We need an air-driven robot gripper with three soft, adaptive fin-ray fingers, for packing apples. The buyers are packhouses that run their own robots and pay for their own repairs. Their fitters must be able to change a worn finger with hand tools while the gripper stays on the robot. Plan on 1,000 grippers a year.

It has to pick apples of 64 to 74 mm across without bruising them, and carry 0.3 kg with a safety factor of two against slipping. Opening or closing should take no more than 0.25 s. It bolts to an ISO 9409-1-50-4-M6 flange: 31.5 mm pilot bore, four M6 on a 50 mm circle and a 6 mm pin. From the flange face to the fingertips I can give you 220 mm. Fully open, it must stay inside a 150 mm circle to get into the trays, and it should weigh under 700 g. The site gives us dry air at 2 to 7 bar through two 4 mm tubes, from a 5/2 valve with non-return valves. There's also 24 V on a four-pin M8 cable, and the robot wants a signal for open and one for shut.

Trays do get hit, so a 100 N sideways knock where a finger is mounted mustn't bend anything. The hall is dry and the machines are wiped down, not hosed. Nothing may drip on the fruit. We're a machine shop, mostly milling and turning. We can commission only a few simple tools for this, and assembly is two people at a bench with no soldering.

The designer's answer:

**1. What the apple asks for**

- Holding 0.3 kg with a factor of two takes 0.3 × 9.81 × 2 = 5.9 N of friction. At an assumed coefficient of 0.5, that is 3.9 N of grip a finger.
- The hardest case for the drive is 2 bar with the jaws nearly shut. The hardest case for the structure is the 100 N knock.
- The mouth must pass 74 mm and still close on 64 mm.

**2. One piston for three jaws**

Three small cylinders, one behind each jaw, would not be tied together, so the first finger to touch would push the apple off centre. One central piston moves all three jaws equally.

Two ways of turning its stroke outward are worth weighing:

- **Wedge.** To get 14.7 mm of jaw travel from 8.3 mm of piston travel, its face stands 60.5° from the axis. With friction of 0.15 it passes on 10.5 N a jaw at 2 bar, and its axial push of 27.5 N on each jaw costs another 4 N in the guide. A 45° wedge passes on more, but needs the full 14.7 mm of piston stroke and a taller body.
- **Elbow lever.** With arms of 8 and 12 mm it gives 18 N when the fingers meet a 72 mm apple and 12.5 N when shut, before friction. The same friction takes about a quarter of that when shut and less at first touch, and the pivot takes most of the axial push.

I take the levers. Each swings 62.5°. From first touch on a 72 mm apple, the jaws have 6 mm left to squeeze and 8.7 mm to clear the fruit.

**3. Bore size, from the weak end of the supply**

The fruit pushes 57.5 mm below the drive pin, so guide friction adds to the 3.9 N. With the guide of decision 4, a jaw needs 6.4 N.

| Bore, with 10 mm rod | Closing force at 2 bar | At a shut jaw |
|---|---|---|
| 20 mm | 47 N | 7.2 N |
| 25 mm | 82 N | 12.5 N |

The 20 mm bore leaves under 1 N for the seals and the levers' own friction, so the bore is 25 mm. At 6 bar it closes with 0.6 × 412 mm² = 247 N, which is 55 N a jaw at first touch before friction.

**4. Jaws that don't jam with a long finger below them**

The jaw's ground land is 9.1 mm long. On that alone, tilting friction would raise the need to 3.9 × (1 + 2 × 0.15 × 57.5 / 9.1) = 11.3 N, more than the levers pass on at a shut jaw after their own friction. So the arm carries a polymer bush on a 4 mm pin fixed in the jaw housing. Land and bush span 27 mm at every point of the stroke, and the need falls to 6.4 N.

The jaw is 420 stainless with a hardened land, in a hard-anodised channel with 0.08 mm of play. The housing has a 4 mm closed floor and the jaw's lever slot has its own floor, so the grease in the channels has no way straight down. The channels' outer ends and the guide pins stay open, which is why the grease is food-grade.

**5. A short body**

- The lever carrier does five jobs: it holds the pivots, guides the rod, seals it, roofs the jaws and closes the cylinder.
- The piston is cupped over the carrier's boss, and the cylinder continues 9 mm up into the adapter.
- The rod comes down into the middle only as the jaws leave it.

The three body sections stack to 51 mm.

**6. Fingers moulded with a curl**

A straight finger would leave a wider mouth, but it hooks under the fruit only once it has been bent. I mould the curl in, so the tips sit 6 mm further in than the hollow and reach under the apple at light force. The hollow meets a 72 mm apple and shuts to 60 mm. The price is that the tips open to only 77 mm.

The finger is TPU, with bands of 2 and 1.6 mm joined by five ribs with hinges of 1 mm. It is the spring that sets the grip: an estimated 8 N on a 68 mm apple and about 25 N on 72 mm.

A 2 mm stainless clamp holds the root rib in two slits, and two M3 hexagon screws hold the clamp to the bracket.

**7. A neck under the robot flange**

Bolted straight to the plate, the body (23 mm in radius) would cover the M6 heads, which reach in to 20 mm. A 10 mm solid stem and a coupling leave 65 mm between body and plate for a short key. The coupling also houses the M8 plug. An M5 screw draws the stem home, and a set screw on a flat fixes its angle.

The knock acts 79.5 mm below the stem's upper groove, where 9 mm of diameter is left: 100 × 79.5 / 71.6 mm³ = 111 MPa of bending. With the jaws open it also acts 50 mm off the axis and twists the stem, which makes 126 MPa together, before the notch effect.

**8. Air and signals**

- Two M5 push-in fittings sit in the rear flat. Each feeds the cylinder through a fixed 0.5 mm throttle, because the jaws have no buffers and a fitter may leave the valve's own throttles open.
- At the rated 45 mm/s a stroke takes 8.3 / 45 = 0.18 s.
- One two-point magnetic switch reads a ring magnet on the piston. Its lead runs up to the coupling with the plug already moulded on, so nothing is soldered.

**Making, at 1,000 a year**

- Housings, adapter, arms, coupling and flange plate: milled 6061-T6, anodised. The cylinder and jaw housings are hard anodised because parts slide in them.
- Lever carrier and piston: turned 6061-T6. The carrier is hard anodised.
- Stem: turned 303 stainless. Rod: turned 420, hardened round its groove and ground.
- Jaws: milled 420, land hardened and ground.
- Levers: pressed and sintered, hardened and ground. They are small, flat and 3,000 a year, so they earn one of the few tools.
- Brackets and clamps: laser-cut and bent 304, with the brackets' standoff holes and the clamps' screw holes drilled in a jig.
- Fingers: injection moulded in a mould of two like halves, the other tool.
- Bought: pins, dowels, bushes, standoffs, O-rings, wiper, magnet, fittings, switch with lead and plug, screws, and a soft-start valve packed loose with each gripper.

**Assembly**

1. Press the guide pins into the jaw housing. Join each jaw, drive pin, arm and bush, and slide the set in.
2. Put seals and rod in the carrier, then each lever and its pivot pin. Screw on the piston.
3. Lower this drive with its forks over the drive pins, and screw it up from below.
4. Add cylinder housing, adapter and fittings. Test for leaks and stroke time, which shows a blocked throttle.
5. Add stem, coupling, flange plate, switch and plug.
6. Screw on the brackets, then the fingers in their clamps.

For service, two screws release a finger, and two set screws release the switch and its plug.

**Check against the brief**

| Target | Verdict |
|---|---|
| 220 mm from flange to tips | Met: 196 mm |
| 150 mm circle, open | Met: 128 mm |
| Under 700 g | Met by estimate, at 0.5 to 0.6 kg; to be weighed |
| ISO flange, two tubes, M8 plug | Met: 31.48 mm pilot, four M6 on 50 mm, 6 mm pin hole; two 4 mm fittings; four pins |
| Open and shut signals | Open met; shut to be tested on apples of 72 mm and more, where the piston stalls before its stop, and with the stiffer finger from 68 mm; the switch's shut range must be worked out to cover that stall |
| 0.25 s | 0.18 s at the rated speed; whether the 0.5 mm throttles allow that at 2 bar is to be worked out and tested |
| 2 to 7 bar | Force suffices at 2 bar by calculation: 12.5 N less a quarter in the levers leaves 9.4 N for the 6.4 N needed; seal friction to be tested. At 7 bar the thinnest cylinder wall carries 0.7 × 12.5 / 1.3 = 7 MPa, and 6061-T6 yields at 276 MPa |
| Apples of 64 to 74 mm | Both fit, but 74 mm has only 1.5 mm a side to enter; the buyer must still say how closely the robot centres |
| 0.3 kg, factor two | Holds at 68 mm (3 × 8 × 0.5 = 12 N). Missed at 64 mm, where about 2 N a finger gives 3 N, though the tips close under the fruit. Before release the finger must be made stiff enough to press 3.9 N there, and tested for slip, as the 0.5 is assumed, and for bruising, as it will squeeze a 68 mm apple harder too, with about 8 × 3.9 / 2 = 16 N |
| No bruising | To be tested, above all at 72 mm and more; lower pressure softens that grip |
| 100 N knock | Stem 126 MPa, bracket about 110 MPa, where both steels yield at about 200 MPa; the stem's notches, its set screw and the jaw guides to be worked out and tested |
| Finger change on the robot | Met: two screws, one spanner |
| No drips | Channels closed underneath, but their ends and the guide pins are open; to be tested, and if grease creeps out, both need wipers |
| Few tools, no soldering | Met: two tools, and the plug comes on its lead |

Trade-offs, the first with a hazard still open:

- The first stroke after venting has no back pressure. At full supply it may take only 0.06 s, hit the stops harder and trap a fitter's hand between arm and body. So I pack a soft-start valve that works from 2 bar with each gripper. It must be fitted in the air line ahead of the 5/2 valve before the gripper goes on a robot, and lets the jaws creep to their first stop. It can't slow them if a tube behind it is pulled off and put back under pressure, so the fitter must first shut off and vent the line ahead of it. Even then the non-return valves can keep air in the gripper, and pulling off one tube can make the jaws jump. So both tubes come off at those valves first, with all hands clear of the jaws. The buyer has yet to confirm the valve and this order; failing that, the gripper needs vents of its own.
- The lever room breathes over the jaws without seals, which suits wiping but not hosing.
- At 6 bar the piston reaches its stop on apples of 68 mm and less, or with the stiffer finger perhaps only on smaller ones, so the "shut" signal doesn't prove that there is fruit.

Two changes are not yet in the model: it lacks the soft-start valve, and it still has the softer finger. How thick the bands and how hard the TPU must be has to be worked out, and tried on apples from 64 to 74 mm. Thicker bands would also take from the 1.5 mm a side that a 74 mm apple has to enter.

design.py (build123d, millimetres) builds the pieces and their assembly, and ends with product, the parts list, where each made piece names the folder of its shop programs. Its other words: bodies: what moves as one, the first standing still; joins: how the copies of a body hold; joints: a tree, each at 0 in the pose drawn; stops: copies that meet at the end of a range; loops: pins that close a linkage; cables: drawn only; order: each copy with the way it comes from, and how far; show: about six seconds of the product at work; stands: false if it is held, hung or bolted down; mounted: what a wall, door or bench holds; along: threaded on before the wire is fixed; prop: only held or worked on; flexes: a piece that bends as the hinge; bends: pressed aside as the other moves; carries: the load of its use; yearly: how many are made in a year; spec: the ratings, loads, sizes and flows of such a product; drives: what moves each axis; tools: tool points with their payload. Part 1 of 2:

FILE: design.py
"""Pneumatic three-jaw gripper with size 60 fin-ray fingers, on its stem, coupling and flange plate.

One piston pulls a grooved rod; three elbow levers turn that into the radial stroke of three jaws.
Heights named _Z count from the underside of the jaw housing. Along a jaw, x is outward and y is across.
"""
from math import acos, asin, atan2, cos, degrees, hypot, pi, radians, sin, tan

from build123d import *


# Stance
HANG = 83
FRONT = 300  # direction of the front jaw
JAWS = (0, 120, 240)  # front, rear and left jaw, from FRONT
BETWEEN = (60, 180, 300)

# Standard threads: pitch and clearance hole
PITCH = {2: 0.4, 2.5: 0.45, 3: 0.5, 4: 0.7, 5: 0.8}
CLEAR = {2.5: 2.7, 3: 3.4, 4: 4.5, 5: 5.5, 6: 6.6}
LEAD_IN = 0.3
EDGE = 0.2
DRAFT = 0.6

# Body
FLAT_X, FLAT_W = 20.7, 20  # three flats, with an arc between each two
SIDE_R = 35
JAW_HOUSING_H = 15
CYLINDER_H = 19
ADAPTER_H = 17
SEAM_Z = JAW_HOUSING_H + CYLINDER_H
TOP_Z = SEAM_Z + ADAPTER_H
SCALLOP_R = 20
GROOVE_D = 4.2  # round slot for 4 mm cylinder switches
GROOVE_FOOT = 5.2  # the grooves end so far above the jaws' roof
FRONT_GROOVE = (FLAT_X - 0.7, 0)
SENSOR_HOLE_PITCH, SENSOR_HOLE_DROP, SENSOR_HOLE_DEPTH = 10, 5.5, 4  # two M2.5 beside the front groove
SWITCH_R, SWITCH_ANGLE, SWITCH_FACING = 20.3, 160, 168  # a groove in the rear arc

# Body fastenings
TOP_SCREW_R, TOP_SCREW_SINK, TOP_SCREW_L, TOP_THREAD = 17.7, 3.5, 20, 7.5
LOW_SCREW = (17.3, 6.5)
LOW_SCREW_SINK, LOW_SCREW_L, LOW_THREAD, LOW_COUNTERBORE_D = 3.2, 16, 5, 4.8
COUNTERBORE_D = 5.8  # for M3 socket heads
SINK_D, SUNK = 5.72, 0.06  # for M2.5 countersunk heads, which lie so far under the face
DOWEL_D, DOWEL_L, DOWEL_DEPTH = 2.5, 6, 3.2
DOWEL_TIGHT, DOWEL_FREE = DOWEL_D - 0.02, DOWEL_D + 0.02
LOW_DOWEL = (17.6, -7)
TOP_DOWEL_R, TOP_DOWEL_ANGLE = 19, 30

# Mechanism. As it stands, the fingers just touch the apple and the forks hang plumb
PISTON_STROKE = 8.3
PIVOT_X, PIVOT_Z = 11, 21.5
NOSE_ARM, NOSE_RISE, FORK_ARM = 8, 4.7, 12
SWING = degrees(asin(PISTON_STROKE / 2 / NOSE_ARM))
JAW_SHUT, JAW_OPEN = (FORK_ARM * tan(radians(SWING + k * NOSE_RISE)) for k in (-1, 1))  # 6 mm to squeeze the fruit, 8.7 to clear it
JAW_STROKE = JAW_SHUT + JAW_OPEN  # the play at nose and fork takes 0.4 of it
PIN_X, PIN_Z = PIVOT_X, PIVOT_Z - FORK_ARM
NOSE_X = PIVOT_X - NOSE_ARM * cos(radians(NOSE_RISE))
NOSE_Z = PIVOT_Z + NOSE_ARM * sin(radians(NOSE_RISE))
PISTON_UP = NOSE_Z - PIVOT_Z + PISTON_STROKE / 2  # as it stands, from its lower stop

# Lever
LEVER_T, LEVER_SLOT = 3, 3.2
HUB_R, PIVOT_D, PIVOT_BORE, PIVOT_L = 3, 3, 3.03, 12
NOSE_D, NOSE_TIP, NOSE_NECK, NOSE_ROOT = 3.5, 1.05, 1.5, 5.2
WAIST, WAIST_L = 4.2, 8.7
FORK_W, FORK_START, FORK_L, FORK_GAP, FORK_ROOT = 6, 11, 15.7, 2.65, 0.3
LEVER_FILLET = 0.8
DRIVE_PIN_D, DRIVE_PIN_L, DRIVE_PIN_HOLE = 2.5, 8, 2.53

# Cylinder, piston and rod
BORE = 25
SEAT_D, SEAT_DEPTH = 31, 11
GLAND_D, GLAND_W = 27.2, 2
INLET_RING_D, INLET_RING_W, INLET_LEAD = 26, 2.2, 0.4  # keeps the piston's seal off the inlet's edge on its way in
NOTCH_W, NOTCH_END, NOTCH_DEPTH, NOTCH_R = 4.2, 19.8, 4.4, 1.1  # room for the forks when the jaws are open, square-ended for their full width
PISTON_D, PISTON_H = BORE - 0.2, 6.2
PISTON_GROOVE_D, PISTON_GROOVE_W, PISTON_GROOVE_AT = 22.5, 2, 3.2
PISTON_HUB_D, PISTON_HUB_H = 17.9, 2.2
PISTON_CUP_D, PISTON_CUP = 15.4, 2.6
PISTON_DISH_D, PISTON_DISH = 19, 0.5
SOCKET_D, SOCKET_DEPTH = 10, 1
MAGNET_D, MAGNET_BORE, MAGNET_H = 23, 18, 2
ROD_D, ROD_COLLAR = SOCKET_D - 0.04, 4.3  # its lower end, from the middle of the groove
ROD_GROOVE_D, ROD_GROOVE_W, ROD_GROOVE_R = 3.4, NOSE_D + 0.15, 0.5
ROD_SEAL_D, ROD_SEAL_DEPTH, ROD_THREAD = 6, 0.75, 7
ROD_SLOT_W, ROD_SLOT_DEPTH = 1.2, 1

# Lever carrier; its heights count from its underside, which is the jaws' roof
CARRIER_D, CARRIER_FLANGE = SEAT_D - 0.06, SEAT_DEPTH - 0.2
CARRIER_SPIGOT_D, CARRIER_SPIGOT = BORE - 0.2, 13.4
CARRIER_BOSS_D, CARRIER_H = 15, 16.3
SEAL_GROOVE_D, SEAL_GROOVE_W, SEAL_GROOVE_AT = 12.5, 2, 13.4
HUB_SLOT_H, NOSE_SLOT_H, NOSE_SLOT_X = 9.9, 12.6, 9.8  # the nose's slot keeps its full width as far out as the lever rises into it
PIVOT_H, PIVOT_HOLE = PIVOT_Z - JAW_HOUSING_H, PIVOT_D - 0.02
PIVOT_ENTRY_D, PIVOT_PUSH_D = 3.5, 2  # a pin goes in by the wide hole, stops on the narrow one, and is pushed out through it
CARRIER_DOWEL, CARRIER_SCREW_L, CARRIER_THREAD = (11, 7), 20, 6
CARRIER_SCREW_R = 9  # their heads lie in the body's underside
ROD_ROOM_D, ROD_ROOM = 11, 2.5  # in the jaw housing

# What follows from the piston's lower stop on the carrier's boss
PISTON_LOW_Z = JAW_HOUSING_H + CARRIER_H - PISTON_CUP
ROD_TOP = PISTON_LOW_Z + PISTON_CUP + SOCKET_DEPTH - PIVOT_Z + PISTON_STROKE / 2
POCKET_D, POCKET_DEPTH = 30, PISTON_LOW_Z + PISTON_H + PISTON_STROKE - SEAM_Z
SPIGOT_D, SPIGOT_H, SPIGOT_SEAL_D, SPIGOT_SEAL_W = POCKET_D - 0.06, POCKET_DEPTH - 0.2, 27.6, 1.9
HEAD_ROOM_D, HEAD_ROOM = 8, 4  # in the adapter, for the piston's screw

# Jaw and arm. The pair runs on the jaw's land in the channel and on the arm's bush on the guide pin, 27 mm from end to end
# at any stroke; the jaw's shank between them is relieved. Both run in food-grade grease, without seals
ARM_L, ARM_W, ARM_H, ARM_SIDE = 30, 22, 11.5, 4.5
ARM_X = 23  # its inner end, as it stands
ARM_NOTCH, ARM_NOTCH_Y = 4, -11.5  # cut back where it faces the body, so that the seam with the jaw lies 4 mm further out
ROUND_R = 3
CHANNEL_W, CHANNEL_FLOOR = 8.2, 4
CHANNEL_Y = ARM_SIDE - CHANNEL_W / 2
CHANNEL_H = JAW_HOUSING_H - CHANNEL_FLOOR
JAW_PLAY, JAW_RELIEF = 0.08, 0.1
JAW_W, JAW_H = CHANNEL_W - JAW_PLAY, CHANNEL_H - JAW_PLAY
JAW_TAIL, JAW_LAND, JAW_SLOT, JAW_SLOT_FLOOR, JAW_SLOT_R = 4.6, 4.5, 5, -4.2, 0.5  # from the drive pin
ROUND_RUN = 5  # the rounds run out toward the land, whose square corners close the channel
JAW_SHOULDER = ARM_X + ARM_NOTCH - PIN_X
TONGUE_W, TONGUE_L, TONGUE_SEAT, TONGUE_RAMP = 5.5, 17, 5, 4  # its seat is above the arm's underside
ARM_SCREWS, ARM_SCREW_SINK, POCKET_SLACK = (5.5, 13.5), 3.2, 0.3  # from the jaw's shoulder
GUIDE_Y, GUIDE_Z, GUIDE_D, GUIDE_L, GUIDE_SEAT = -6.7, 8, 4, 35, 11  # a pin in the jaw housing
GUIDE_HOLE, GUIDE_ROOM_D, GUIDE_ROOM_END, VENT_D = GUIDE_D - 0.02, 4.5, 28.4, 1.5
BUSH_D, BUSH_L, BUSH_PLAY, BUSH_GRIP = 5.5, 8, 0.05, 0.04  # its play is what is left once the grip of its seat has closed its bore
FOOT_THREAD = 6

# Angle bracket
BRACKET_L, BRACKET_B, BRACKET_T, BRACKET_R = 25.7, 27, 3, 6
BRACKET_SET = 4  # from the arm's inner end
FOOT_HOLE_PITCH, FOOT_HOLE_EDGE, FOOT_CORNER = 8, 4, 2
ROOT_X, ROOT_DROP = 14.3, 25  # the middle between the clamp screws, from the bracket's inner edge and top
HALF_ANGLE = 9
SCREW_PITCH, NUT_HOLE, NUT_SINK_D = 7, 4.2, 4.8
SIGHT_D, SIGHT_RISE = 5, 5.5
SLOT_W, SLOT_H = 3.2, 5
BRACKET_TOE, BRACKET_CORNER = 11.1, 1  # half the width of the lower edge

# Clamp; its y runs down the finger from the screws
CLAMP_T, CLAMP_R, CLAMP_L, CLAMP_B = 2, 2, 20.7, 22.8
CLAMP_TOP, CLAMP_END = -6.7, 3.6
TAB_W, TAB_L = 3.6, 2.8
HEEL_W, HEEL_L = SLOT_H - 0.3, 1.2  # the root of each tab fills its slot and takes the finger's moment
SLIT_W, SLIT_Y, SLIT_RUN = 1.3, -4.1, 1
CLAMP_HOLE = 3.2

FINGER_BASE, ROOT_W, TIP_W = 26, 18, 11.8
BACK_T, GRIP_T = 2, 1.6
BACK_R, GRIP_R, GRIP_STRAIGHT = 80, 52, 9
TIP_R, TIP_CELL_R, CELL_R, BAND_ROUND = 2.4, 0.8, 0.4, 0.6
RIB_T, HINGE_T, HINGE_RUN = 1.4, 1, 0.8
ROOT_RIB_T = SLIT_W  # its draft leads it into the clamp's slits, which lean with the legs and pinch its ends
# x, y, tilt, length of the thick middle
RIBS = [(-0.2, 6, 0, 11), (-1.1, 16.5, 2, 8), (-3.3, 26.6, 5, 5), (-7.3, 35.5, 9, 2), (-13.1, 43.8, 20, 0)]
DIMPLE_R, DIMPLE_DEPTH, DIMPLE_PITCH, DIMPLE_ROWS = 1.2, 0.25, 3, 19
FLEX = 13  # degrees that the fruit may bend it outward: 12 mm at the tip

# Stem, a solid bar
STEM_D, STEM_PLAY = 10, 0.02
RING_D, RING_R, RING_ZS = 9, 1, (56.6, 58.5)
STEM_FLANGE_D, STEM_FLANGE_T, STEM_FILLET, STEM_PILOT = 24, 3, 1, 1.5
STEM_SCREW_R, STEM_SCREW_ANGLES, STEM_SCREW_L, STEM_DOWEL_ANGLE = 8.8, (75, 165, 255, 345), 8, 300
STEM_SCREW_THREAD, STEM_SCREW_CORE = 5.8, 6.6  # blind, over the cylinder
STEM_SEAT, STEM_CHAMFER = 18, 0.6  # its end bears on the floor of the coupling's bore
STEM_FLAT_X, STEM_FLAT_L, KEY_SCREW_AT, KEY_SCREW_L = 4, 9, 13, 6  # an M5 set screw on a flat clocks it
DRAW_WEB, DRAW_SCREW_L, DRAW_THREAD, DRAW_ROOM_D = 6, 16, 11.5, 15  # an M5 screw draws it home

# Coupling
COUPLING_Z = 70
SLEEVE_D, SLEEVE_H = 22, 23
LUG_D, LUG_H, LUG_W = 21, 4.5, 13
WIPER_D, WIPER_H, WIPER_SINK = 16, 6, 2
HEAD_D = 32
HEAD_H = 23
LOBE_D, LOBE_R, LOBE_ANGLE, LOBE_FILLET, LOBE_RISE = 18, 22, 120, 3.2, 3
PLUG_D, PLUG_AT, PLUG_BACK, PLUG_BOSS_D = 9, 12, 4, 4.8  # its seat opens to the rear of the lobe, with a slot for the lead
PLUG_SEAT_D, PLUG_SLOT_W = PLUG_D + 0.1, PLUG_BOSS_D + 0.4
PLATE_SCREW_R, PLATE_SCREW_ANGLES, PLATE_SCREW_L, PLATE_THREAD = 10.7, (0, 120, 240), 10, 8
PLATE_DOWEL_ANGLES = (60, 300)

# Flange plate, for a robot's tool flange to ISO 9409-1-50-4-M6; four M6 go up through it
PLATE_D, PLATE_T, PLATE_PILOT_D, PLATE_PILOT = 63, 5, 31.48, 2.5
HOST_CIRCLE, HOST_PIN_D, HOST_SCREW_ANGLES = 50, 6, (45, 135, 225, 315)  # from the pin, which stands over the lobe
PLATE_COUNTERBORE_D, PLATE_SCREW_SINK, PLATE_EYE = 7.5, 4.3, 10
BAY_R, BAY_AT, BAY_ANGLES, BAY_CORNER = 18, 35, (90, 180, 270), 3  # three bays between the screws lighten it

# Two M5 air ports in the rear flat
SHUT_PORT_Z, OPEN_PORT_Z, PORT_THREAD, PORT_CORE, AIR_D = 29.3, 46.2, 4.8, 6, 1.8
THROTTLE_D, THROTTLE_R = 0.5, 8  # a fixed throttle behind each port limits the jaws' speed at the stops; the upper one opens over the piston's dish
AIR_L = FLAT_X - THROTTLE_R + AIR_D / 2  # the upper port's passage ends blind, over its throttle

# Switch
SWITCH_D, SWITCH_L, SWITCH_SCREW_AT, SWITCH_Z, LEAD_D = 4, 22, 18, 23, 2

# Apple: height, radius at the fingers, and how much less it is between them
APPLE = [(-HANG, 11, 1), (-81.7, 17.5, 2), (-79, 22.5, 3), (-74, 28, 4), (-66, 32.6, 4), (-57, 35.2, 4), (-48, 36.1, 4),
         (-40, 35.4, 4), (-33, 33.2, 3.5), (-28.5, 29.3, 3), (-26, 24.5, 2), (-24.5, 17, 1)]
APPLE_DENT_R, APPLE_DENT, STALK_D = 20, 4, 2.6

UP = (Align.CENTER, Align.CENTER, Align.MIN)
DOWN = (Align.CENTER, Align.CENTER, Align.MAX)


def polar(r, angle):
    return r * cos(radians(angle)), r * sin(radians(angle))


def turned(point, angle):
    return polar(hypot(*point), degrees(atan2(point[1], point[0])) + angle)


TOP_SCREWS = [polar(TOP_SCREW_R, a) for a in BETWEEN]
LOW_SCREWS = [turned(LOW_SCREW, a) for a in JAWS]
CARRIER_DOWELS = [turned(CARRIER_DOWEL, a) for a in JAWS[1:]]
CARRIER_SCREWS = [polar(CARRIER_SCREW_R, a) for a in BETWEEN]
TOP_DOWEL = polar(TOP_DOWEL_R, TOP_DOWEL_ANGLE)
SWITCH_GROOVE = polar(SWITCH_R, SWITCH_ANGLE)
STEM_SCREWS = [polar(STEM_SCREW_R, a) for a in STEM_SCREW_ANGLES]
STEM_DOWEL = polar(STEM_SCREW_R, STEM_DOWEL_ANGLE)
PLATE_SCREWS = [polar(PLATE_SCREW_R, a) for a in PLATE_SCREW_ANGLES]
PLATE_DOWELS = [polar(PLATE_SCREW_R, a) for a in PLATE_DOWEL_ANGLES]
HOST_SCREWS = [polar(HOST_CIRCLE / 2, LOBE_ANGLE + a) for a in HOST_SCREW_ANGLES]
HOST_PIN = polar(HOST_CIRCLE / 2, LOBE_ANGLE)
LOBE = polar(LOBE_R, LOBE_ANGLE)
FOOT_HOLES = [(BRACKET_L / 2 + k * FOOT_HOLE_PITCH, FOOT_HOLE_EDGE) for k in (-1, 0, 1)]
BRACKET_AT = (BRACKET_SET, ARM_SIDE - ARM_W)  # the foot's corner under the arm


def top_face(z):
    return Plane.XY.offset(z)


def from_above(points, z):
    return Locations(*[Pos(x, y, z) for x, y in points])


def from_below(points, z):
    return Locations(*[Pos(x, y, z) * Rot(180, 0, 0) for x, y in points])


def radial(angle, r, z, y=0):
    """A place on the outside, with z pointing outward."""
    return Rot(0, 0, angle) * Pos(r, y, z) * Rot(0, 90, 0)


def drill(d, depth, lead_in=0):
    Cylinder(d / 2, depth, align=DOWN, mode=Mode.SUBTRACT)
    if lead_in:
        Cone(d / 2, d / 2 + lead_in, lead_in, align=DOWN, mode=Mode.SUBTRACT)


def core_depth(size, thread):
    return thread + 2.5 * PITCH[size]


def tap(size, thread, core=None):
    drill(size - PITCH[size], core or core_depth(size, thread))
    drill(size, thread)


def ream(d, depth):
    drill(round(d, 1) - 0.2, depth + 0.6)
    drill(d, depth, EDGE)


def half_section(points, rounded=(), r=0):
    """The corners whose numbers are listed get the radius r."""
    with BuildSketch(Plane.XZ) as section:
        Polygon(*points, align=None)
        if rounded:
            fillet([section.vertices().sort_by_distance(points[k])[0] for k in rounded], r)
    return section.sketch


def lean(height):
    return height * tan(radians(DRAFT))


# ---------------------------------------------------------------- body

def three_sided(bulge_r):
    """The three flats, joined by arcs that bulge (+) or are hollow (-)."""
    with BuildSketch() as outline:
        with BuildLine():
            for a in JAWS:
                flat = Line(turned((FLAT_X, -FLAT_W / 2), a), turned((FLAT_X, FLAT_W / 2), a))
                RadiusArc(flat @ 1, turned((FLAT_X, -FLAT_W / 2), a + 120), -bulge_r)
        make_face()
    return outline.sketch


def end_edges(part):
    levels = part.edges().group_by(Axis.Z)
    return levels[0] + levels[-1]


def port(z):
    return radial(JAWS[1], FLAT_X, z)


OPEN_THROTTLE = Pos(*polar(THROTTLE_R, JAWS[1]), POCKET_DEPTH) * Rot(180, 0, 0)
OPEN_THROTTLE_L = OPEN_PORT_Z - SEAM_Z - POCKET_DEPTH


def make_adapter():
    with BuildPart() as adapter:
        extrude(three_sided(SIDE_R), ADAPTER_H)
        chamfer(end_edges(adapter), EDGE)
        with from_below([(0, 0)], 0):
            drill(POCKET_D, POCKET_DEPTH, LEAD_IN)
            drill(HEAD_ROOM_D, POCKET_DEPTH + HEAD_ROOM)
        with from_above([(0, 0)], ADAPTER_H):
            drill(STEM_D, STEM_PILOT + LEAD_IN, LEAD_IN)
        with from_above(STEM_SCREWS, ADAPTER_H):
            tap(2.5, STEM_SCREW_THREAD, STEM_SCREW_CORE)
        with from_above([STEM_DOWEL], ADAPTER_H):
            ream(DOWEL_TIGHT, DOWEL_L / 2)
        with from_above(TOP_SCREWS, ADAPTER_H):
            CounterBoreHole(CLEAR[3] / 2, COUNTERBORE_D / 2, TOP_SCREW_SINK, ADAPTER_H)
        with from_above([SWITCH_GROOVE], ADAPTER_H):
            drill(GROOVE_D, ADAPTER_H)
        with from_below([TOP_DOWEL], 0):
            ream(DOWEL_FREE, DOWEL_DEPTH)
        with Locations(port(OPEN_PORT_Z - SEAM_Z)):
            tap(5, PORT_THREAD, PORT_CORE)
            drill(AIR_D, AIR_L)
        with Locations(OPEN_THROTTLE):
            drill(THROTTLE_D, OPEN_THROTTLE_L)
    return adapter.part


GLAND_TOP = SEAT_DEPTH + GLAND_W
INLET_RING_TOP = GLAND_TOP + INLET_RING_W
CYLINDER_BORE = [(0, 0), (SEAT_D / 2 + LEAD_IN, 0), (SEAT_D / 2, LEAD_IN), (SEAT_D / 2, SEAT_DEPTH), (GLAND_D / 2 + LEAD_IN, SEAT_DEPTH),
                 (GLAND_D / 2, SEAT_DEPTH + LEAD_IN), (GLAND_D / 2, GLAND_TOP), (INLET_RING_D / 2, GLAND_TOP), (INLET_RING_D / 2, INLET_RING_TOP),
                 (BORE / 2 + INLET_LEAD, INLET_RING_TOP), (BORE / 2, INLET_RING_TOP + INLET_LEAD), (BORE / 2, CYLINDER_H + SPIGOT_H - LEAD_IN),
                 (BORE / 2 + LEAD_IN, CYLINDER_H + SPIGOT_H), (0, CYLINDER_H + SPIGOT_H)]


def make_cylinder_housing():
    with BuildPart() as housing:
        extrude(three_sided(SIDE_R), CYLINDER_H)
        chamfer(end_edges(housing), EDGE)
        Cylinder(SPIGOT_D / 2, CYLINDER_H + SPIGOT_H - SPIGOT_SEAL_W, align=UP)
        Cylinder(SPIGOT_SEAL_D / 2, CYLINDER_H + SPIGOT_H, align=UP)
        chamfer(housing.edges().sort_by(Axis.Z)[-1], LEAD_IN)
        revolve(half_section(CYLINDER_BORE), mode=Mode.SUBTRACT)
        with BuildSketch():
            with PolarLocations(NOTCH_END / 2, 3):
                RectangleRounded(NOTCH_END, NOTCH_W, NOTCH_R)
        extrude(amount=NOTCH_DEPTH, mode=Mode.SUBTRACT)
        with from_above([FRONT_GROOVE, SWITCH_GROOVE], CYLINDER_H):
            drill(GROOVE_D, CYLINDER_H - GROOVE_FOOT)
        with from_above(TOP_SCREWS, CYLINDER_H):
            tap(3, TOP_THREAD)
        with from_above([TOP_DOWEL], CYLINDER_H):
            ream(DOWEL_TIGHT, DOWEL_L / 2)
        with from_below(LOW_SCREWS, 0):
            tap(2.5, LOW_THREAD)
        with from_below([LOW_DOWEL], 0):
            ream(DOWEL_TIGHT, DOWEL_L / 2)
        with Locations(port(SHUT_PORT_Z - JAW_HOUSING_H)):
            tap(5, PORT_THREAD, PORT_CORE)
            drill(THROTTLE_D, FLAT_X - BORE / 2)
        with Locations(*[radial(0, FLAT_X, CYLINDER_H - SENSOR_HOLE_DROP, s * SENSOR_HOLE_PITCH / 2) for s in (-1, 1)]):
            tap(2.5, SENSOR_HOLE_DEPTH)
    return housing.part


def make_jaw_housing():
    """Closed underneath, so that no grease drops on the fruit."""
    with BuildPart() as housing:
        extrude(three_sided(-SCALLOP_R), JAW_HOUSING_H)
        chamfer(end_edges(housing), EDGE)
        with BuildSketch(Plane.YZ) as channel:
            side = [(CHANNEL_W / 2, CHANNEL_FLOOR), (CHANNEL_W / 2, JAW_HOUSING_H - EDGE), (CHANNEL_W / 2 + EDGE, JAW_HOUSING_H)]
            with Locations((CHANNEL_Y, 0)):
                Polygon(*side, *[(-y, z) for y, z in reversed(side)], align=None)
        way = extrude(amount=FLAT_X + 1, mode=Mode.PRIVATE)
        with PolarLocations(0, 3):
            add(way, mode=Mode.SUBTRACT)
        with from_above([(0, 0)], JAW_HOUSING_H):
            drill(ROD_ROOM_D, ROD_ROOM)
        with Locations(*[radial(a, FLAT_X, GUIDE_Z, GUIDE_Y) for a in JAWS]):
            ream(GUIDE_HOLE, GUIDE_SEAT)
        with from_below(CARRIER_SCREWS, 0):
            CounterSinkHole(CLEAR[2.5] / 2, SINK_D / 2, JAW_HOUSING_H, 90)
        with from_below(LOW_SCREWS, 0):
            CounterBoreHole(CLEAR[2.5] / 2, LOW_COUNTERBORE_D / 2, LOW_SCREW_SINK, JAW_HOUSING_H)
        with from_above([LOW_DOWEL, *CARRIER_DOWELS], JAW_HOUSING_H):
            ream(DOWEL_FREE, DOWEL_DEPTH)
    return housing.part


# ---------------------------------------------------------------- drive

def step(d, z, edge):
    """The chamfered upper edge of a turned diameter."""
    return [(d / 2, z - edge), (d / 2 - edge, z)]


CARRIER_OUTSIDE = [(CARRIER_D / 2 - EDGE, 0), (CARRIER_D / 2, EDGE), *step(CARRIER_D, CARRIER_FLANGE, LEAD_IN), (CARRIER_SPIGOT_D / 2, CARRIER_FLANGE),
                   *step(CARRIER_SPIGOT_D, CARRIER_SPIGOT, LEAD_IN), (CARRIER_BOSS_D / 2, CARRIER_SPIGOT), *step(CARRIER_BOSS_D, CARRIER_H, LEAD_IN)]
PIVOT_SEATS = [Rot(0, 0, a) * Pos(PIVOT_X, -PIVOT_L / 2, PIVOT_H) * Rot(90, 0, 0) for a in JAWS]


def make_lever_carrier():
    """Screwed to the jaw housing: it holds the pivots, guides and seals the rod, roofs the jaws and closes the cylinder."""
    with BuildPart() as carrier:
        revolve(half_section([(0, 0), *CARRIER_OUTSIDE, (0, CARRIER_H)]))
        with from_below([(0, 0)], 0):
            drill(SOCKET_D, CARRIER_H, LEAD_IN)
        with from_above([(0, 0)], SEAL_GROOVE_AT + SEAL_GROOVE_W):
            drill(SEAL_GROOVE_D, SEAL_GROOVE_W)
        for reach, height in ((CARRIER_D / 2, HUB_SLOT_H), (NOSE_SLOT_X, NOSE_SLOT_H)):
            with BuildSketch():
                with PolarLocations(reach / 2, 3):
                    SlotCenterToCenter(reach, LEVER_SLOT)
            extrude(amount=height, mode=Mode.SUBTRACT)
        with Locations(*PIVOT_SEATS):
            Cylinder(PIVOT_ENTRY_D / 2, CARRIER_D / 2, align=UP, mode=Mode.SUBTRACT)
            drill(PIVOT_PUSH_D, CARRIER_D)
            drill(PIVOT_HOLE, PIVOT_L, EDGE)
        with from_below(CARRIER_SCREWS, 0):
            tap(2.5, CARRIER_THREAD)
        with from_below(CARRIER_DOWELS, 0):
            ream(DOWEL_TIGHT, DOWEL_L / 2)
    return carrier.part


PISTON_OUTSIDE = [(PISTON_HUB_D / 2 - LEAD_IN, 0), (PISTON_HUB_D / 2, LEAD_IN), (PISTON_HUB_D / 2, PISTON_HUB_H), (PISTON_D / 2 - LEAD_IN, PISTON_HUB_H),
                  (PISTON_D / 2, PISTON_HUB_H + LEAD_IN), (PISTON_D / 2, PISTON_H - EDGE), (PISTON_D / 2 - EDGE, PISTON_H)]


def make_piston():
    with BuildPart() as piston:
        revolve(half_section([(0, 0), *PISTON_OUTSIDE, (0, PISTON_H)]))
        with BuildSketch(Plane.XZ):
            with Locations((PISTON_GROOVE_D / 2, PISTON_GROOVE_AT)):
                Rectangle(BORE, PISTON_GROOVE_W, align=Align.MIN)
        revolve(mode=Mode.SUBTRACT)
        with from_below([(0, 0)], 0):
            drill(PISTON_CUP_D, PISTON_CUP)
        with from_below([(0, 0)], PISTON_CUP):
            drill(SOCKET_D, SOCKET_DEPTH, LEAD_IN)
        with from_above([(0, 0)], PISTON_H):
            drill(PISTON_DISH_D, PISTON_DISH)
            drill(CLEAR[3], PISTON_H)
    return piston.part


def make_rod():
    r, flank = ROD_D / 2, ROD_GROOVE_W / 2
    section = [(0, -ROD_COLLAR), (r - LEAD_IN, -ROD_COLLAR), (r, LEAD_IN - ROD_COLLAR), (r, -flank - EDGE), (r - EDGE, -flank), (ROD_GROOVE_D / 2, -flank),
               (ROD_GROOVE_D / 2, flank), (r - EDGE, flank), (r, flank + EDGE), (r, ROD_TOP - 2 * LEAD_IN), (r - LEAD_IN, ROD_TOP), (0, ROD_TOP)]
    with BuildPart() as rod:
        revolve(half_section(section, (5, 6), ROD_GROOVE_R))
        with from_above([(0, 0)], ROD_TOP):
            tap(3, ROD_THREAD)
            drill(ROD_SEAL_D, ROD_SEAL_DEPTH)
        with Locations((0, 0, -ROD_COLLAR)):  # a screwdriver holds it here while the piston is tightened
            Box(2 * ROD_D, ROD_SLOT_W, ROD_SLOT_DEPTH, align=UP, mode=Mode.SUBTRACT)
    return rod.part


def lever_outline():
    """The nose points to -x and a little up, the fork to -y."""
    with BuildSketch() as nose:
        with Locations((-NOSE_ARM, 0)):
            Circle(NOSE_D / 2)
        Polygon((0, -NOSE_ROOT / 2), (0, NOSE_ROOT / 2), (-NOSE_ARM, NOSE_NECK / 2), (-NOSE_ARM, -NOSE_NECK / 2), align=None)
        fillet([v for v in nose.vertices() if -NOSE_ARM < v.X < -HUB_R], LEVER_FILLET)
        split(bisect_by=Plane.YZ.offset(-NOSE_ARM - NOSE_TIP))
    with BuildSketch() as outline:
        Circle(HUB_R)
        with Locations(Rot(0, 0, -NOSE_RISE)):
            add(nose.sketch)
        side = [(FORK_W / 2, -FORK_L), (FORK_W / 2, -FORK_START), (WAIST / 2, -WAIST_L), (WAIST / 2, 0)]
        Polygon(*side, *[(-x, y) for x, y in reversed(side)], align=None)
        Polygon((0, 0), (-HUB_R - WAIST / 2, 0), (0, -HUB_R - WAIST), align=None)
        fillet([v for v in outline.vertices() if HUB_R - 0.01 < hypot(v.X, v.Y) < HUB_R + 2 or abs(v.Y + WAIST_L) < 0.01], LEVER_FILLET)
        with Locations((0, FORK_ROOT - FORK_ARM - FORK_L / 2)):
            SlotCenterToCenter(FORK_L, FORK_GAP, rotation=90, mode=Mode.SUBTRACT)
        fillet(outline.vertices().group_by(Axis.Y)[0], LEAD_IN)
    return outline.sketch


def make_lever():
    with BuildPart() as lever:
        extrude(lever_outline(), LEVER_T / 2, both=True)
        Hole(PIVOT_BORE / 2)
    return lever.part


def tongue_outline(start, width):
    with BuildSketch() as outline:
        with Locations((start + TONGUE_L / 2 - width / 2, 0)):
            SlotOverall(TONGUE_L + width, width)
    return outline.sketch


JAW_TOP = JAW_H / 2  # the drive pin lies at half its height
SHANK_TOP = JAW_TOP - JAW_RELIEF
TONGUE_BOTTOM = CHANNEL_FLOOR + TONGUE_SEAT - PIN_Z
TONGUE_SIDE = (TONGUE_W - JAW_PLAY) / 2
JAW_END = JAW_SHOULDER + TONGUE_L


def tail_point(y):
    """The three tails meet at the axis like slices of a cake."""
    return abs(y) * tan(radians(30)) - JAW_TAIL, y


def make_jaw():
    """The origin is on the drive pin, in the lever's plane."""
    near, far = CHANNEL_Y + JAW_W / 2, CHANNEL_Y - JAW_W / 2
    with BuildPart() as jaw:
        with BuildSketch():  # the land
            Polygon(tail_point(0), tail_point(far), (JAW_LAND, far), (JAW_LAND, near), tail_point(near), align=None)
        extrude(amount=JAW_TOP, both=True)
        with BuildSketch():  # shank and tongue
            Polygon((JAW_LAND, far + JAW_RELIEF), (JAW_SHOULDER - TONGUE_RAMP, far + JAW_RELIEF), (JAW_SHOULDER - 1, -TONGUE_SIDE), (JAW_SHOULDER, -TONGUE_SIDE),
                    (JAW_SHOULDER, near - JAW_RELIEF), (JAW_LAND, near - JAW_RELIEF), align=None)
            add(tongue_outline(JAW_SHOULDER, 2 * TONGUE_SIDE))
        extrude(amount=SHANK_TOP, both=True)
        with Locations((JAW_SHOULDER, 0, TONGUE_BOTTOM)):
            Box(2 * TONGUE_L, 2 * JAW_W, JAW_H, align=(Align.MIN, Align.CENTER, Align.MAX), mode=Mode.SUBTRACT)
        pilot = ROUND_RUN - ROUND_R
        for s in (1, -1):  # the two rounds and their run-outs
            start = Vector(JAW_LAND + ROUND_RUN, near - JAW_RELIEF + pilot, s * (SHANK_TOP - ROUND_R))
            with BuildSketch(Plane(start, x_dir=(0, -1, 0), z_dir=(-s, 0, 0))) as corner:
                Rectangle(ROUND_RUN, ROUND_R + 1, align=Align.MIN)
                with Locations((ROUND_RUN, 0)):
                    Circle(ROUND_R, mode=Mode.SUBTRACT)
            extrude(amount=JAW_END, dir=(1, 0, 0), mode=Mode.SUBTRACT)
            revolve(corner.sketch, Axis(start, (0, 0, 1)), mode=Mode.SUBTRACT)
        with BuildPart(mode=Mode.SUBTRACT) as slot:  # for the lever's fork; its floor keeps the grease in
            with BuildSketch(top_face(JAW_SLOT_FLOOR)):
                SlotCenterToCenter(2 * JAW_SLOT, LEVER_SLOT)
            extrude(amount=JAW_H)
            fillet(slot.edges().group_by(Axis.Z)[0], JAW_SLOT_R)
        with Locations(Plane.XZ):
            Hole(DRIVE_PIN_HOLE / 2)
        with from_above([(JAW_SHOULDER + x, 0) for x in ARM_SCREWS], JAW_TOP):
            drill(3, JAW_H)
    return jaw.part


ARM_FOOT_HOLES = [(BRACKET_AT[0] + x, BRACKET_AT[1] + y) for x, y in FOOT_HOLES]
ARM_SCREW_HOLES = [(ARM_NOTCH + x, 0) for x in ARM_SCREWS]
BUSH_SEAT = Pos(ARM_NOTCH, GUIDE_Y, GUIDE_Z - CHANNEL_FLOOR) * Rot(0, -90, 0)
VENT = (GUIDE_ROOM_END - VENT_D, GUIDE_Y)


def arm_outline():
    far = ARM_SIDE - ARM_W
    with BuildSketch() as outline:
        Polygon((0, far), (ARM_L, far), (ARM_L, ARM_SIDE), (ARM_NOTCH, ARM_SIDE), (ARM_NOTCH, ARM_NOTCH_Y), (0, ARM_NOTCH_Y - ARM_NOTCH), align=None)
        fillet(outline.vertices().sort_by_distance((ARM_NOTCH, ARM_NOTCH_Y))[0], 2 * ROUND_R)
    return outline.sketch


def make_arm():
    """The origin is on the underside, level with the inner end, in the lever's plane."""
    with BuildPart() as arm:
        extrude(arm_outline(), ARM_H)
        fillet(arm.edges().filter_by(Axis.X).group_by(Axis.Y)[-1], ROUND_R)
        with BuildSketch(top_face(TONGUE_SEAT)):  # pocket for the jaw's tongue
            add(tongue_outline(ARM_NOTCH + POCKET_SLACK, TONGUE_W))
        extrude(amount=ARM_H, mode=Mode.SUBTRACT)
        with Locations(BUSH_SEAT):
            ream(BUSH_D, BUSH_L)
            drill(GUIDE_ROOM_D, GUIDE_ROOM_END - ARM_NOTCH)
        with from_above([VENT], ARM_H):
            drill(VENT_D, ARM_H + CHANNEL_FLOOR - GUIDE_Z)
        with from_below(ARM_SCREW_HOLES, 0):
            CounterBoreHole(CLEAR[3] / 2, COUNTERBORE_D / 2, ARM_SCREW_SINK, ARM_H)
        with from_below(ARM_FOOT_HOLES, 0):
            tap(3, FOOT_THREAD)
    return arm.part


# ---------------------------------------------------------------- finger set

def clamp_half(y):
    """Half the clamp's width at y."""
    return CLAMP_L / 2 - (y - CLAMP_TOP) * tan(radians(HALF_ANGLE))


def on_upright(x, y):
    """A point of the finger's root on the bracket's upright, as x and drop from the top."""
    dx, dy = turned((x, y), -HALF_ANGLE)
    return ROOT_X + dx, ROOT_DROP + dy


def leg_frame(side):
    """The outer face of a clamp leg at the height of the screws; x points out of the clamp on side 1, y down the leg."""
    return Pos(side * clamp_half(0), 0) * Rot(0, 0, side * HALF_ANGLE)


BEND_OUT = CLAMP_R + CLAMP_T
LEG_SHIFT = BEND_OUT * tan(radians(HALF_ANGLE))
LEG_TOP = CLAMP_TOP / cos(radians(HALF_ANGLE))  # the prong above each slit takes the thrust of the finger's band
LEG_END = CLAMP_END / cos(radians(HALF_ANGLE))
LEG_SLIT = SLIT_Y / cos(radians(HALF_ANGLE)) + LEG_SHIFT / 2
TAB_TOP = LEG_SLIT + SLIT_W / 2
LEG_L = CLAMP_B - TAB_L


def on_leg(side, out, y):
    point = (leg_frame(side) * Pos(side * out, y)).position
    return point.X, point.Y


def foot_outline():
    with BuildSketch() as outline:
        Rectangle(BRACKET_L, BRACKET_B - BRACKET_R - BRACKET_T, align=Align.MIN)
        fillet(outline.vertices().group_by(Axis.Y)[0], FOOT_CORNER)
        with Locations(*FOOT_HOLES):
            Circle(CLEAR[3] / 2, mode=Mode.SUBTRACT)
    return outline.sketch


def upright_outline():
    """The bracket's upright below the bend, as x and drop."""
    start = BRACKET_R + BRACKET_T
    toe = on_upright(-BRACKET_TOE, CLAMP_END)
    kink = (0, toe[1] - toe[0] / tan(radians(2 * HALF_ANGLE)))
    heel = (BRACKET_L, toe[1] - (BRACKET_L - toe[0]) * tan(radians(HALF_ANGLE)))
    with BuildSketch() as outline:
        Polygon((0, start), (BRACKET_L, start), heel, toe, kink, align=None)
        fillet(outline.vertices().sort_by(Axis.Y)[-2:], BRACKET_CORNER)
        with Locations(on_upright(0, -SIGHT_RISE)):
            Circle(SIGHT_D / 2, mode=Mode.SUBTRACT)
        for side in (-1, 1):
            with Locations(on_upright(*on_leg(side, -CLAMP_T / 2, TAB_TOP + HEEL_W / 2))):
                RectangleRounded(SLOT_W, SLOT_H, LEAD_IN, rotation=(side - 1) * HALF_ANGLE, mode=Mode.SUBTRACT)
    return outline.sketch


NUT_PLACES = [Pos(x, BRACKET_B, -drop) * Rot(-90, 0, 0) for x, drop in (on_upright(s * SCREW_PITCH / 2, 0) for s in (-1, 1))]


def make_bracket():
    """The origin is the corner of the foot's upper face; the upright hangs at +y."""
    outer = BRACKET_R + BRACKET_T
    upright = Plane(origin=(0, BRACKET_B - BRACKET_T, 0), x_dir=(1, 0, 0), z_dir=(0, 1, 0))
    with BuildPart() as bracket:
        extrude(foot_outline(), -BRACKET_T)
        with BuildSketch(Plane.YZ):
            with Locations((BRACKET_B - outer, -outer)):
                Circle(outer)
                Circle(BRACKET_R, mode=Mode.SUBTRACT)
                Rectangle(outer, outer, align=Align.MIN, mode=Mode.INTERSECT)
        extrude(amount=BRACKET_L)
        with BuildSketch(upright):
            add(upright_outline())
        extrude(amount=BRACKET_T)
        with Locations(*NUT_PLACES):
            CounterSinkHole(NUT_HOLE / 2, NUT_SINK_D / 2, BRACKET_T, 90)
    return bracket.part


def make_clamp():
    """The web's outer face is z = 0, and the legs stand up from it."""
    with BuildPart() as clamp:
        with BuildSketch():
            Polygon(*[on_leg(1, -BEND_OUT, y) for y in (LEG_TOP, LEG_END)], *[on_leg(-1, -BEND_OUT, y) for y in (LEG_END, LEG_TOP)], align=None)
        extrude(amount=CLAMP_T)
        with BuildSketch(Plane(leg_frame(1) * Plane.XZ.offset(-LEG_END).location)):
            with Locations((-BEND_OUT, BEND_OUT)):
                Circle(BEND_OUT)
                Circle(CLAMP_R, mode=Mode.SUBTRACT)
                Rectangle(BEND_OUT, BEND_OUT, align=(Align.MIN, Align.MAX), mode=Mode.INTERSECT)
            with Locations((0, BEND_OUT)):
                Rectangle(CLAMP_T, LEG_L - BEND_OUT, align=(Align.MAX, Align.MIN))
        extrude(amount=LEG_END - LEG_TOP)
        with Locations(leg_frame(1) * Pos(-CLAMP_T, TAB_TOP, LEG_L)):
            Box(CLAMP_T, TAB_W, TAB_L, align=Align.MIN)
            Box(CLAMP_T, HEEL_W, HEEL_L, align=Align.MIN)
        with BuildSketch(Plane(leg_frame(1) * Pos(0, LEG_SLIT))):
            SlotOverall(2 * (BEND_OUT + SLIT_RUN), SLIT_W)
        extrude(amount=CLAMP_B, mode=Mode.SUBTRACT)
        with Locations((SCREW_PITCH / 2, 0)):
            Hole(CLAMP_HOLE / 2)
        split(bisect_by=Plane.YZ)
        mirror(about=Plane.YZ)
    return clamp.part


BACK_START = Vector(clamp_half(CLAMP_END) + BACK_T, CLAMP_END)
BACK_NORMAL = Vector(*polar(1, HALF_ANGLE))
BACK_CENTRE = BACK_START - BACK_NORMAL * BACK_R
GRIP_START = Vector(-clamp_half(GRIP_STRAIGHT) - GRIP_T, GRIP_STRAIGHT)
GRIP_NORMAL = Vector(*polar(1, -HALF_ANGLE))
GRIP_CENTRE = GRIP_START - GRIP_NORMAL * GRIP_R


def tip_centre(back_centre, grip_r, r):
    """Of a round that touches the back arc and the grip arc."""
    a, b, way = BACK_R - r, grip_r + r, GRIP_CENTRE - back_centre
    angle = atan2(way.Y, way.X) - acos((a * a + way.length**2 - b * b) / (2 * a * way.length))
    return back_centre + Vector(cos(angle), sin(angle)) * a


def bands(back_in, grip_in, r):
    """Down the back band, round the tip and up the grip band, so far inside their outer faces."""
    back_centre, grip_r = BACK_CENTRE - BACK_NORMAL * back_in, GRIP_R + grip_in
    centre = tip_centre(back_centre, grip_r, r)
    back = RadiusArc(BACK_START - BACK_NORMAL * back_in, centre + (centre - back_centre).normalized() * r, -BACK_R)
    tip = RadiusArc(back @ 1, centre + (GRIP_CENTRE - centre).normalized() * r, -r)
    return back, RadiusArc(tip @ 1, GRIP_START + GRIP_NORMAL * grip_in, grip_r)


TIP_Y = tip_centre(BACK_CENTRE, GRIP_R, TIP_R).Y + TIP_R


def finger_half_width(y):
    return (ROOT_W - (ROOT_W - TIP_W) * (y - SLIT_Y) / (TIP_Y - SLIT_Y)) / 2


def finger_outline(inset):
    """The bands thicken toward their lips."""
    with BuildSketch() as outline:
        with BuildLine():
            back, grip = bands(inset, inset, TIP_R - inset)
            grip_lip = TangentArc(grip @ 1, (inset - FINGER_BASE / 2, CLAMP_TOP + inset), tangent=grip % 1)
            back_lip = TangentArc(back @ 0, (FINGER_BASE / 2 - inset, CLAMP_TOP + inset), tangent=-(back % 0))
            Line(grip_lip @ 1, back_lip @ 1)
        make_face()
    return outline.sketch, Wire([grip_lip, grip])


def finger_cells():
    over = CLAMP_TOP - 2
    with BuildSketch() as cells:
        with BuildLine():
            back, grip = bands(BACK_T, GRIP_T, TIP_CELL_R)
            Polyline(grip @ 1, (-clamp_half(over), over), (clamp_half(over), over), back @ 0)
        make_face()
        corners = [Vector(v) for v in cells.vertices()]
        with Locations((0, SLIT_Y)):
            Rectangle(2 * FINGER_BASE, ROOT_RIB_T, mode=Mode.SUBTRACT)
        for x, y, tilt, _ in RIBS:
            with Locations(Location((x, y), tilt)):
                Rectangle(2 * FINGER_BASE, HINGE_T, mode=Mode.SUBTRACT)
        fillet([v for v in cells.vertices() if Vector(v) not in corners], CELL_R)
        for x, y, tilt, middle in RIBS[:-1]:
            half = [(middle / 2, -RIB_T / 2), (middle / 2 + HINGE_RUN, -HINGE_T / 2), (middle / 2 + HINGE_RUN, HINGE_T / 2), (middle / 2, RIB_T / 2)]
            with Locations(Location((x, y), tilt)):
                Polygon(*half, *[(-a, -b) for a, b in half], align=None, mode=Mode.SUBTRACT)
    return cells.sketch


def dimple_centres():
    face = finger_outline(0)[1]
    rows = [row * DIMPLE_PITCH / face.length for row in range(1, DIMPLE_ROWS + 1)]
    rows = rows if (face @ 0).Y < (face @ 1).Y else [1 - t for t in rows]
    centres = [face @ t + min((face % t).rotate(Axis.Z, 90), (face % t).rotate(Axis.Z, -90), key=lambda n: n.X) * (DIMPLE_R - DIMPLE_DEPTH) for t in rows]
    return [c + (0, 0, k * finger_half_width(c.Y) / 5) for c in centres for k in (1, 3)]


def make_finger():
    """x is outward, y runs down the finger, z across its width; the origin lies between the clamp screws."""
    high = ROOT_W / 2 + 0.5
    with BuildPart() as finger:
        loft([Pos(0, 0, z) * finger_outline(lean(z))[0] for z in (0, high)], ruled=True)
        side = Plane(origin=(0, SLIT_Y, ROOT_W / 2), z_dir=(0, (ROOT_W - TIP_W) / 2, TIP_Y - SLIT_Y))
        split(bisect_by=side, keep=Keep.BOTTOM)
        fillet(finger.faces().sort_by(Axis.Z)[-1].edges().sort_by(Axis.Y)[1:], BAND_ROUND)
        extrude(finger_cells(), high, dir=(0, 0, 1), taper=-DRAFT, mode=Mode.SUBTRACT)
        with Locations(*dimple_centres()):
            Sphere(DIMPLE_R, mode=Mode.SUBTRACT)
        mirror(about=Plane.XY)
    return finger.part


# ---------------------------------------------------------------- stem, coupling and flange plate

STEM_R = (STEM_D - STEM_PLAY) / 2
STEM_TOP = COUPLING_Z + STEM_SEAT - TOP_Z


def make_stem():
    """The origin is on the flange's underside."""
    section = [(0, -STEM_PILOT), (STEM_R - LEAD_IN, -STEM_PILOT), (STEM_R, LEAD_IN - STEM_PILOT), (STEM_R, 0), (STEM_FLANGE_D / 2, 0),
               *step(STEM_FLANGE_D, STEM_FLANGE_T, EDGE), (STEM_R, STEM_FLANGE_T), *step(2 * STEM_R, STEM_TOP, STEM_CHAMFER), (0, STEM_TOP)]
    with BuildPart() as stem:
        revolve(half_section(section, (7,), STEM_FILLET))
        with Locations(*[(0, 0, z - TOP_Z) for z in RING_ZS]):
            Torus(RING_D / 2 + RING_R, RING_R, mode=Mode.SUBTRACT)
        with Locations((-STEM_FLAT_X, 0, STEM_TOP)):
            Box(STEM_D, STEM_D, STEM_FLAT_L, align=(Align.MAX, Align.CENTER, Align.MAX), mode=Mode.SUBTRACT)
        with from_above([(0, 0)], STEM_TOP):
            tap(5, DRAW_THREAD)
        with from_above(STEM_SCREWS, STEM_FLANGE_T):
            CounterSinkHole(CLEAR[2.5] / 2, SINK_D / 2, STEM_FLANGE_T, 90)
        with from_below([STEM_DOWEL], 0):
            drill(DOWEL_FREE, STEM_FLANGE_T, EDGE)
    return stem.part


def head_outline():
    with BuildSketch() as outline:
        Circle(HEAD_D / 2)
        with PolarLocations(LOBE_R / 2, 1, LOBE_ANGLE):
            SlotCenterToCenter(LOBE_R, LOBE_D)
        fillet(outline.vertices().filter_by(lambda v: abs(hypot(v.X, v.Y) - HEAD_D / 2) < 0.01 and v.Y > 1), LOBE_FILLET)
    return outline.sketch


def lug_outline():
    """Two lugs guard the wiper."""
    with BuildSketch() as outline:
        Circle(LUG_D / 2)
        Rectangle(LUG_D + 1, LUG_W, mode=Mode.INTERSECT)
    return outline.sketch


COUPLING_TOP = SLEEVE_H + HEAD_H
PLUG_SEAT = Pos(*LOBE, SLEEVE_H + PLUG_AT) * Rot(0, -90, 0)  # z points out of the seat, x up
PLUG_SCREW = Pos(*LOBE) * radial(90, LOBE_D / 2, SLEEVE_H + PLUG_AT)

KEY_SCREW = radial(180, SLEEVE_D / 2, KEY_SCREW_AT)


def make_coupling():
    """The origin is the sleeve's lower face."""
    with BuildPart() as coupling:
        with BuildSketch(top_face(SLEEVE_H + LOBE_RISE)):
            add(head_outline())
        extrude(amount=HEAD_H - LOBE_RISE)
        with Locations((0, 0, SLEEVE_H)):
            Cylinder(HEAD_D / 2, LOBE_RISE, align=UP)
        chamfer(end_edges(coupling), LEAD_IN)
        Cylinder(SLEEVE_D / 2, SLEEVE_H, align=UP)
        extrude(lug_outline(), -LUG_H)
        with from_below([(0, 0)], -LUG_H):
            drill(WIPER_D, LUG_H + WIPER_SINK)
        with from_below([(0, 0)], WIPER_SINK):
            drill(STEM_D, STEM_SEAT - WIPER_SINK, LEAD_IN)
        with from_above([(0, 0)], COUPLING_TOP):
            CounterBoreHole(CLEAR[5] / 2, DRAW_ROOM_D / 2, COUPLING_TOP - STEM_SEAT - DRAW_WEB, COUPLING_TOP)
        with Locations(KEY_SCREW):
            drill(5, SLEEVE_D / 2)
        with Locations(PLUG_SEAT * Pos(0, 0, LOBE_D)):
            drill(PLUG_SEAT_D, LOBE_D + PLUG_BACK)
            with Locations((-PLUG_AT, 0)):
                Box(2 * PLUG_AT, PLUG_SLOT_W, LOBE_D + PLUG_SLOT_W / 2, align=DOWN, mode=Mode.SUBTRACT)
        with Locations(PLUG_SCREW):
            drill(3, LOBE_D / 2)
        with from_above(PLATE_SCREWS, COUPLING_TOP):
            tap(4, PLATE_THREAD)
        with from_above(PLATE_DOWELS, COUPLING_TOP):
            ream(DOWEL_TIGHT, DOWEL_L / 2)
    return coupling.part


PLATE_TOP = PLATE_T + PLATE_PILOT


def plate_outline():
    with BuildSketch() as outline:
        Circle(PLATE_D / 2)
        with Locations(*[polar(BAY_AT, LOBE_ANGLE + a) for a in BAY_ANGLES]):
            Circle(BAY_R, mode=Mode.SUBTRACT)
        fillet(outline.vertices().filter_by(lambda v: hypot(v.X, v.Y) > PLATE_D / 2 - 0.01), BAY_CORNER)
    return outline.sketch


def make_flange_plate():
    with BuildPart() as plate:
        extrude(plate_outline(), PLATE_T)
        chamfer(end_edges(plate), LEAD_IN)
        Cylinder(PLATE_PILOT_D / 2, PLATE_TOP, align=UP)
        chamfer(plate.edges().sort_by(Axis.Z)[-1], LEAD_IN)
        with from_above([(0, 0)], PLATE_TOP):
            drill(PLATE_EYE, PLATE_TOP)
        with from_above(HOST_SCREWS, PLATE_T):
            drill(CLEAR[6], PLATE_T)
        with from_above([HOST_PIN], PLATE_T):
            drill(HOST_PIN_D, PLATE_T, LEAD_IN)
        with from_above(PLATE_SCREWS, PLATE_TOP):
            CounterBoreHole(CLEAR[4] / 2, PLATE_COUNTERBORE_D / 2, PLATE_SCREW_SINK, PLATE_TOP)
        with from_below(PLATE_DOWELS, 0):
            drill(DOWEL_FREE, PLATE_TOP, EDGE)
    return plate.part


# ---------------------------------------------------------------- bought parts

def hex_socket(flats, z, depth):
    with BuildSketch(top_face(z)) as socket:
        RegularPolygon(flats / 2, 6, major_radius=False)
    extrude(socket.sketch, -depth, mode=Mode.SUBTRACT)


def shank(d, length):
    return [(0, -length), (0.38 * d, -length), (d / 2, 0.12 * d - length)]


def make_cap_screw(d, length):
    head, key = {2.5: (4.5, 2), 3: (5.5, 2.5), 4: (7, 3), 5: (8.5, 4)}[d]
    with BuildPart() as screw:
        revolve(half_section([*shank(d, length), (d / 2, 0), (head / 2, 0), (head / 2, 0.9 * d), (head / 2 - 0.08 * d, d), (0, d)]))
        hex_socket(key, d, 0.55 * d)
    return screw.part


def make_sunk_screw(length):
    with BuildPart() as screw:
        revolve(half_section([*shank(2.5, length), (1.25, -1.55), (2.8, 0), (0, 0)]))
        hex_socket(1.5, 0, 1.1)
    return screw.part


def make_clamp_screw():
    with BuildPart() as screw:
        with BuildSketch():
            RegularPolygon(5.5 / 2, 6, major_radius=False)
        extrude(amount=2)
        revolve(half_section([(0, 0), (2.75, 0), (3.3, 0.35), (3.3, 1.65), (2.75, 2), (0, 2)]), mode=Mode.INTERSECT)
        revolve(half_section([*shank(3, 22), (1.5, 0), (0, 0)]))
    return screw.part


def make_set_screw(d, length):
    with BuildPart() as screw:
        revolve(half_section([*shank(d, length), (d / 2, 0), (0, 0)]))
        hex_socket({2: 0.9, 3: 1.5, 5: 2.5}[d], 0, 0.4 * length)
    return screw.part


def make_pin(d, length):
    with BuildPart() as pin:
        Cylinder(d / 2, length, align=UP)
        chamfer(pin.edges().filter_by(GeomType.CIRCLE), d / 10)
    return pin.part


def make_o_ring(bore, cord):
    with BuildPart() as ring:
        Torus((bore + cord) / 2, cord / 2)
    return ring.part


def make_ring(outside, bore, height):
    with BuildPart() as ring:
        Cylinder(outside / 2, height, align=UP)
        Hole(bore / 2)
    return ring.part


NUT_D, NUT_H = NUT_HOLE + 0.04, LEG_L - CLAMP_T  # over its knurl, and what stands out to the clamp's web


def make_press_nut():
    """Pressed in from the bracket's outside; the screw draws the clamp's web down on its end."""
    slim, under_head = NUT_HOLE / 2 - 0.05, BRACKET_T - (NUT_SINK_D - NUT_D) / 2
    with BuildPart() as nut:
        revolve(half_section([(1.5, -NUT_H), (slim - EDGE, -NUT_H), (slim, EDGE - NUT_H), (slim, 0), (NUT_D / 2, EDGE), (NUT_D / 2, under_head),
                              (NUT_SINK_D / 2, BRACKET_T), (1.5, BRACKET_T)]))
    return nut.part


def make_wiper():
    with BuildPart() as wiper:
        Cylinder(WIPER_D / 2 + 0.15, WIPER_H, align=DOWN)
        fillet(wiper.edges().sort_by(Axis.Z)[0], 2)
        Hole(STEM_D / 2 - 0.15)
    return wiper.part


FITTING_THREAD, FITTING_L = 3.5, 14.5


def make_fitting():
    with BuildPart() as fitting:
        revolve(half_section([(1.25, -FITTING_THREAD), (2.5, -FITTING_THREAD), (2.5, 0), (4, 0), (4, FITTING_L - 2.5), (2.8, FITTING_L - 2.5),
                              (2.8, FITTING_L - 1), (3.7, FITTING_L - 1), (3.7, FITTING_L), (2, FITTING_L), (2, 2), (1.25, 2)]))
        hex_socket(2.55, 2, 3)
    return fitting.part


def make_switch():
    with BuildPart() as switch:
        Cylinder(SWITCH_D / 2, SWITCH_L, align=UP)
        chamfer(switch.edges().filter_by(GeomType.CIRCLE), LEAD_IN)
        split(bisect_by=Plane.YZ.offset(1.6), keep=Keep.BOTTOM)
        with Locations(radial(0, 0, SWITCH_SCREW_AT)):
            Hole(1)
    return switch.part


PLUG_FRONT, PLUG_NOSE, PLUG_BOSS_L = 10, 9, 9


def make_plug():
    """Angled; the origin is where the lead's axis meets the pins'."""
    tip = PLUG_FRONT + PLUG_NOSE
    with BuildPart() as plug:
        revolve(half_section([(0, -PLUG_BACK), (PLUG_D / 2 - LEAD_IN, -PLUG_BACK), (PLUG_D / 2, LEAD_IN - PLUG_BACK), (PLUG_D / 2, PLUG_FRONT),
                              (4, PLUG_FRONT), *step(8, tip, LEAD_IN), (0, tip)]))
        with Locations(Rot(0, -90, 0)):
            Cylinder(PLUG_BOSS_D / 2, PLUG_BOSS_L, align=UP)
        with from_above([(0, 0)], tip):
            drill(5.8, 7)
        with from_above([(-1.7, -0.5), (1.7, -0.5), (-1.1, 1.45), (1.1, 1.45)], tip - 7):  # M8 pattern, four pins
            Cylinder(0.5, 6, align=UP)
    return plug.part


def make_apple():
    with BuildPart() as apple:
        for z, r, less in APPLE:
            with BuildSketch(top_face(z - APPLE[-1][0])):
                with BuildLine():
                    Spline(*[polar(r - less * (1 - cos(radians(3 * a))) / 2, a) for a in range(0, 360, 20)], periodic=True)
                make_face()
        loft()
        with Locations((0, 0, APPLE_DENT_R - APPLE_DENT), (0, 0, APPLE[0][0] - APPLE[-1][0] - APPLE_DENT_R + APPLE_DENT / 2)):
            Sphere(APPLE_DENT_R, rotation=(90, 0, 0), mode=Mode.SUBTRACT)
    return apple.part


def make_stalk():
    with BuildPart() as stalk:
        with BuildLine(Plane.XZ) as path:
            ThreePointArc((0, 0), (-11, 5.5), (-20, 13.5))
        with BuildSketch(Plane(path.line @ 0, z_dir=path.line % 0)):
            Circle(STALK_D / 2)
        sweep()
        add(Pos(0, 0, APPLE_DENT) * Rot(0, 0, FRONT) * make_apple(), mode=Mode.SUBTRACT)
    return stalk.part


# ---------------------------------------------------------------- places

BODY = Pos(0, 0, HANG) * Rot(0, 0, FRONT)
SPOKES = [BODY * Rot(0, 0, a) for a in JAWS]
FLIP = Rot(180, 0, 0)
PISTON = BODY * Pos(0, 0, PISTON_LOW_Z + PISTON_UP)
CARRIER = BODY * Pos(0, 0, JAW_HOUSING_H)
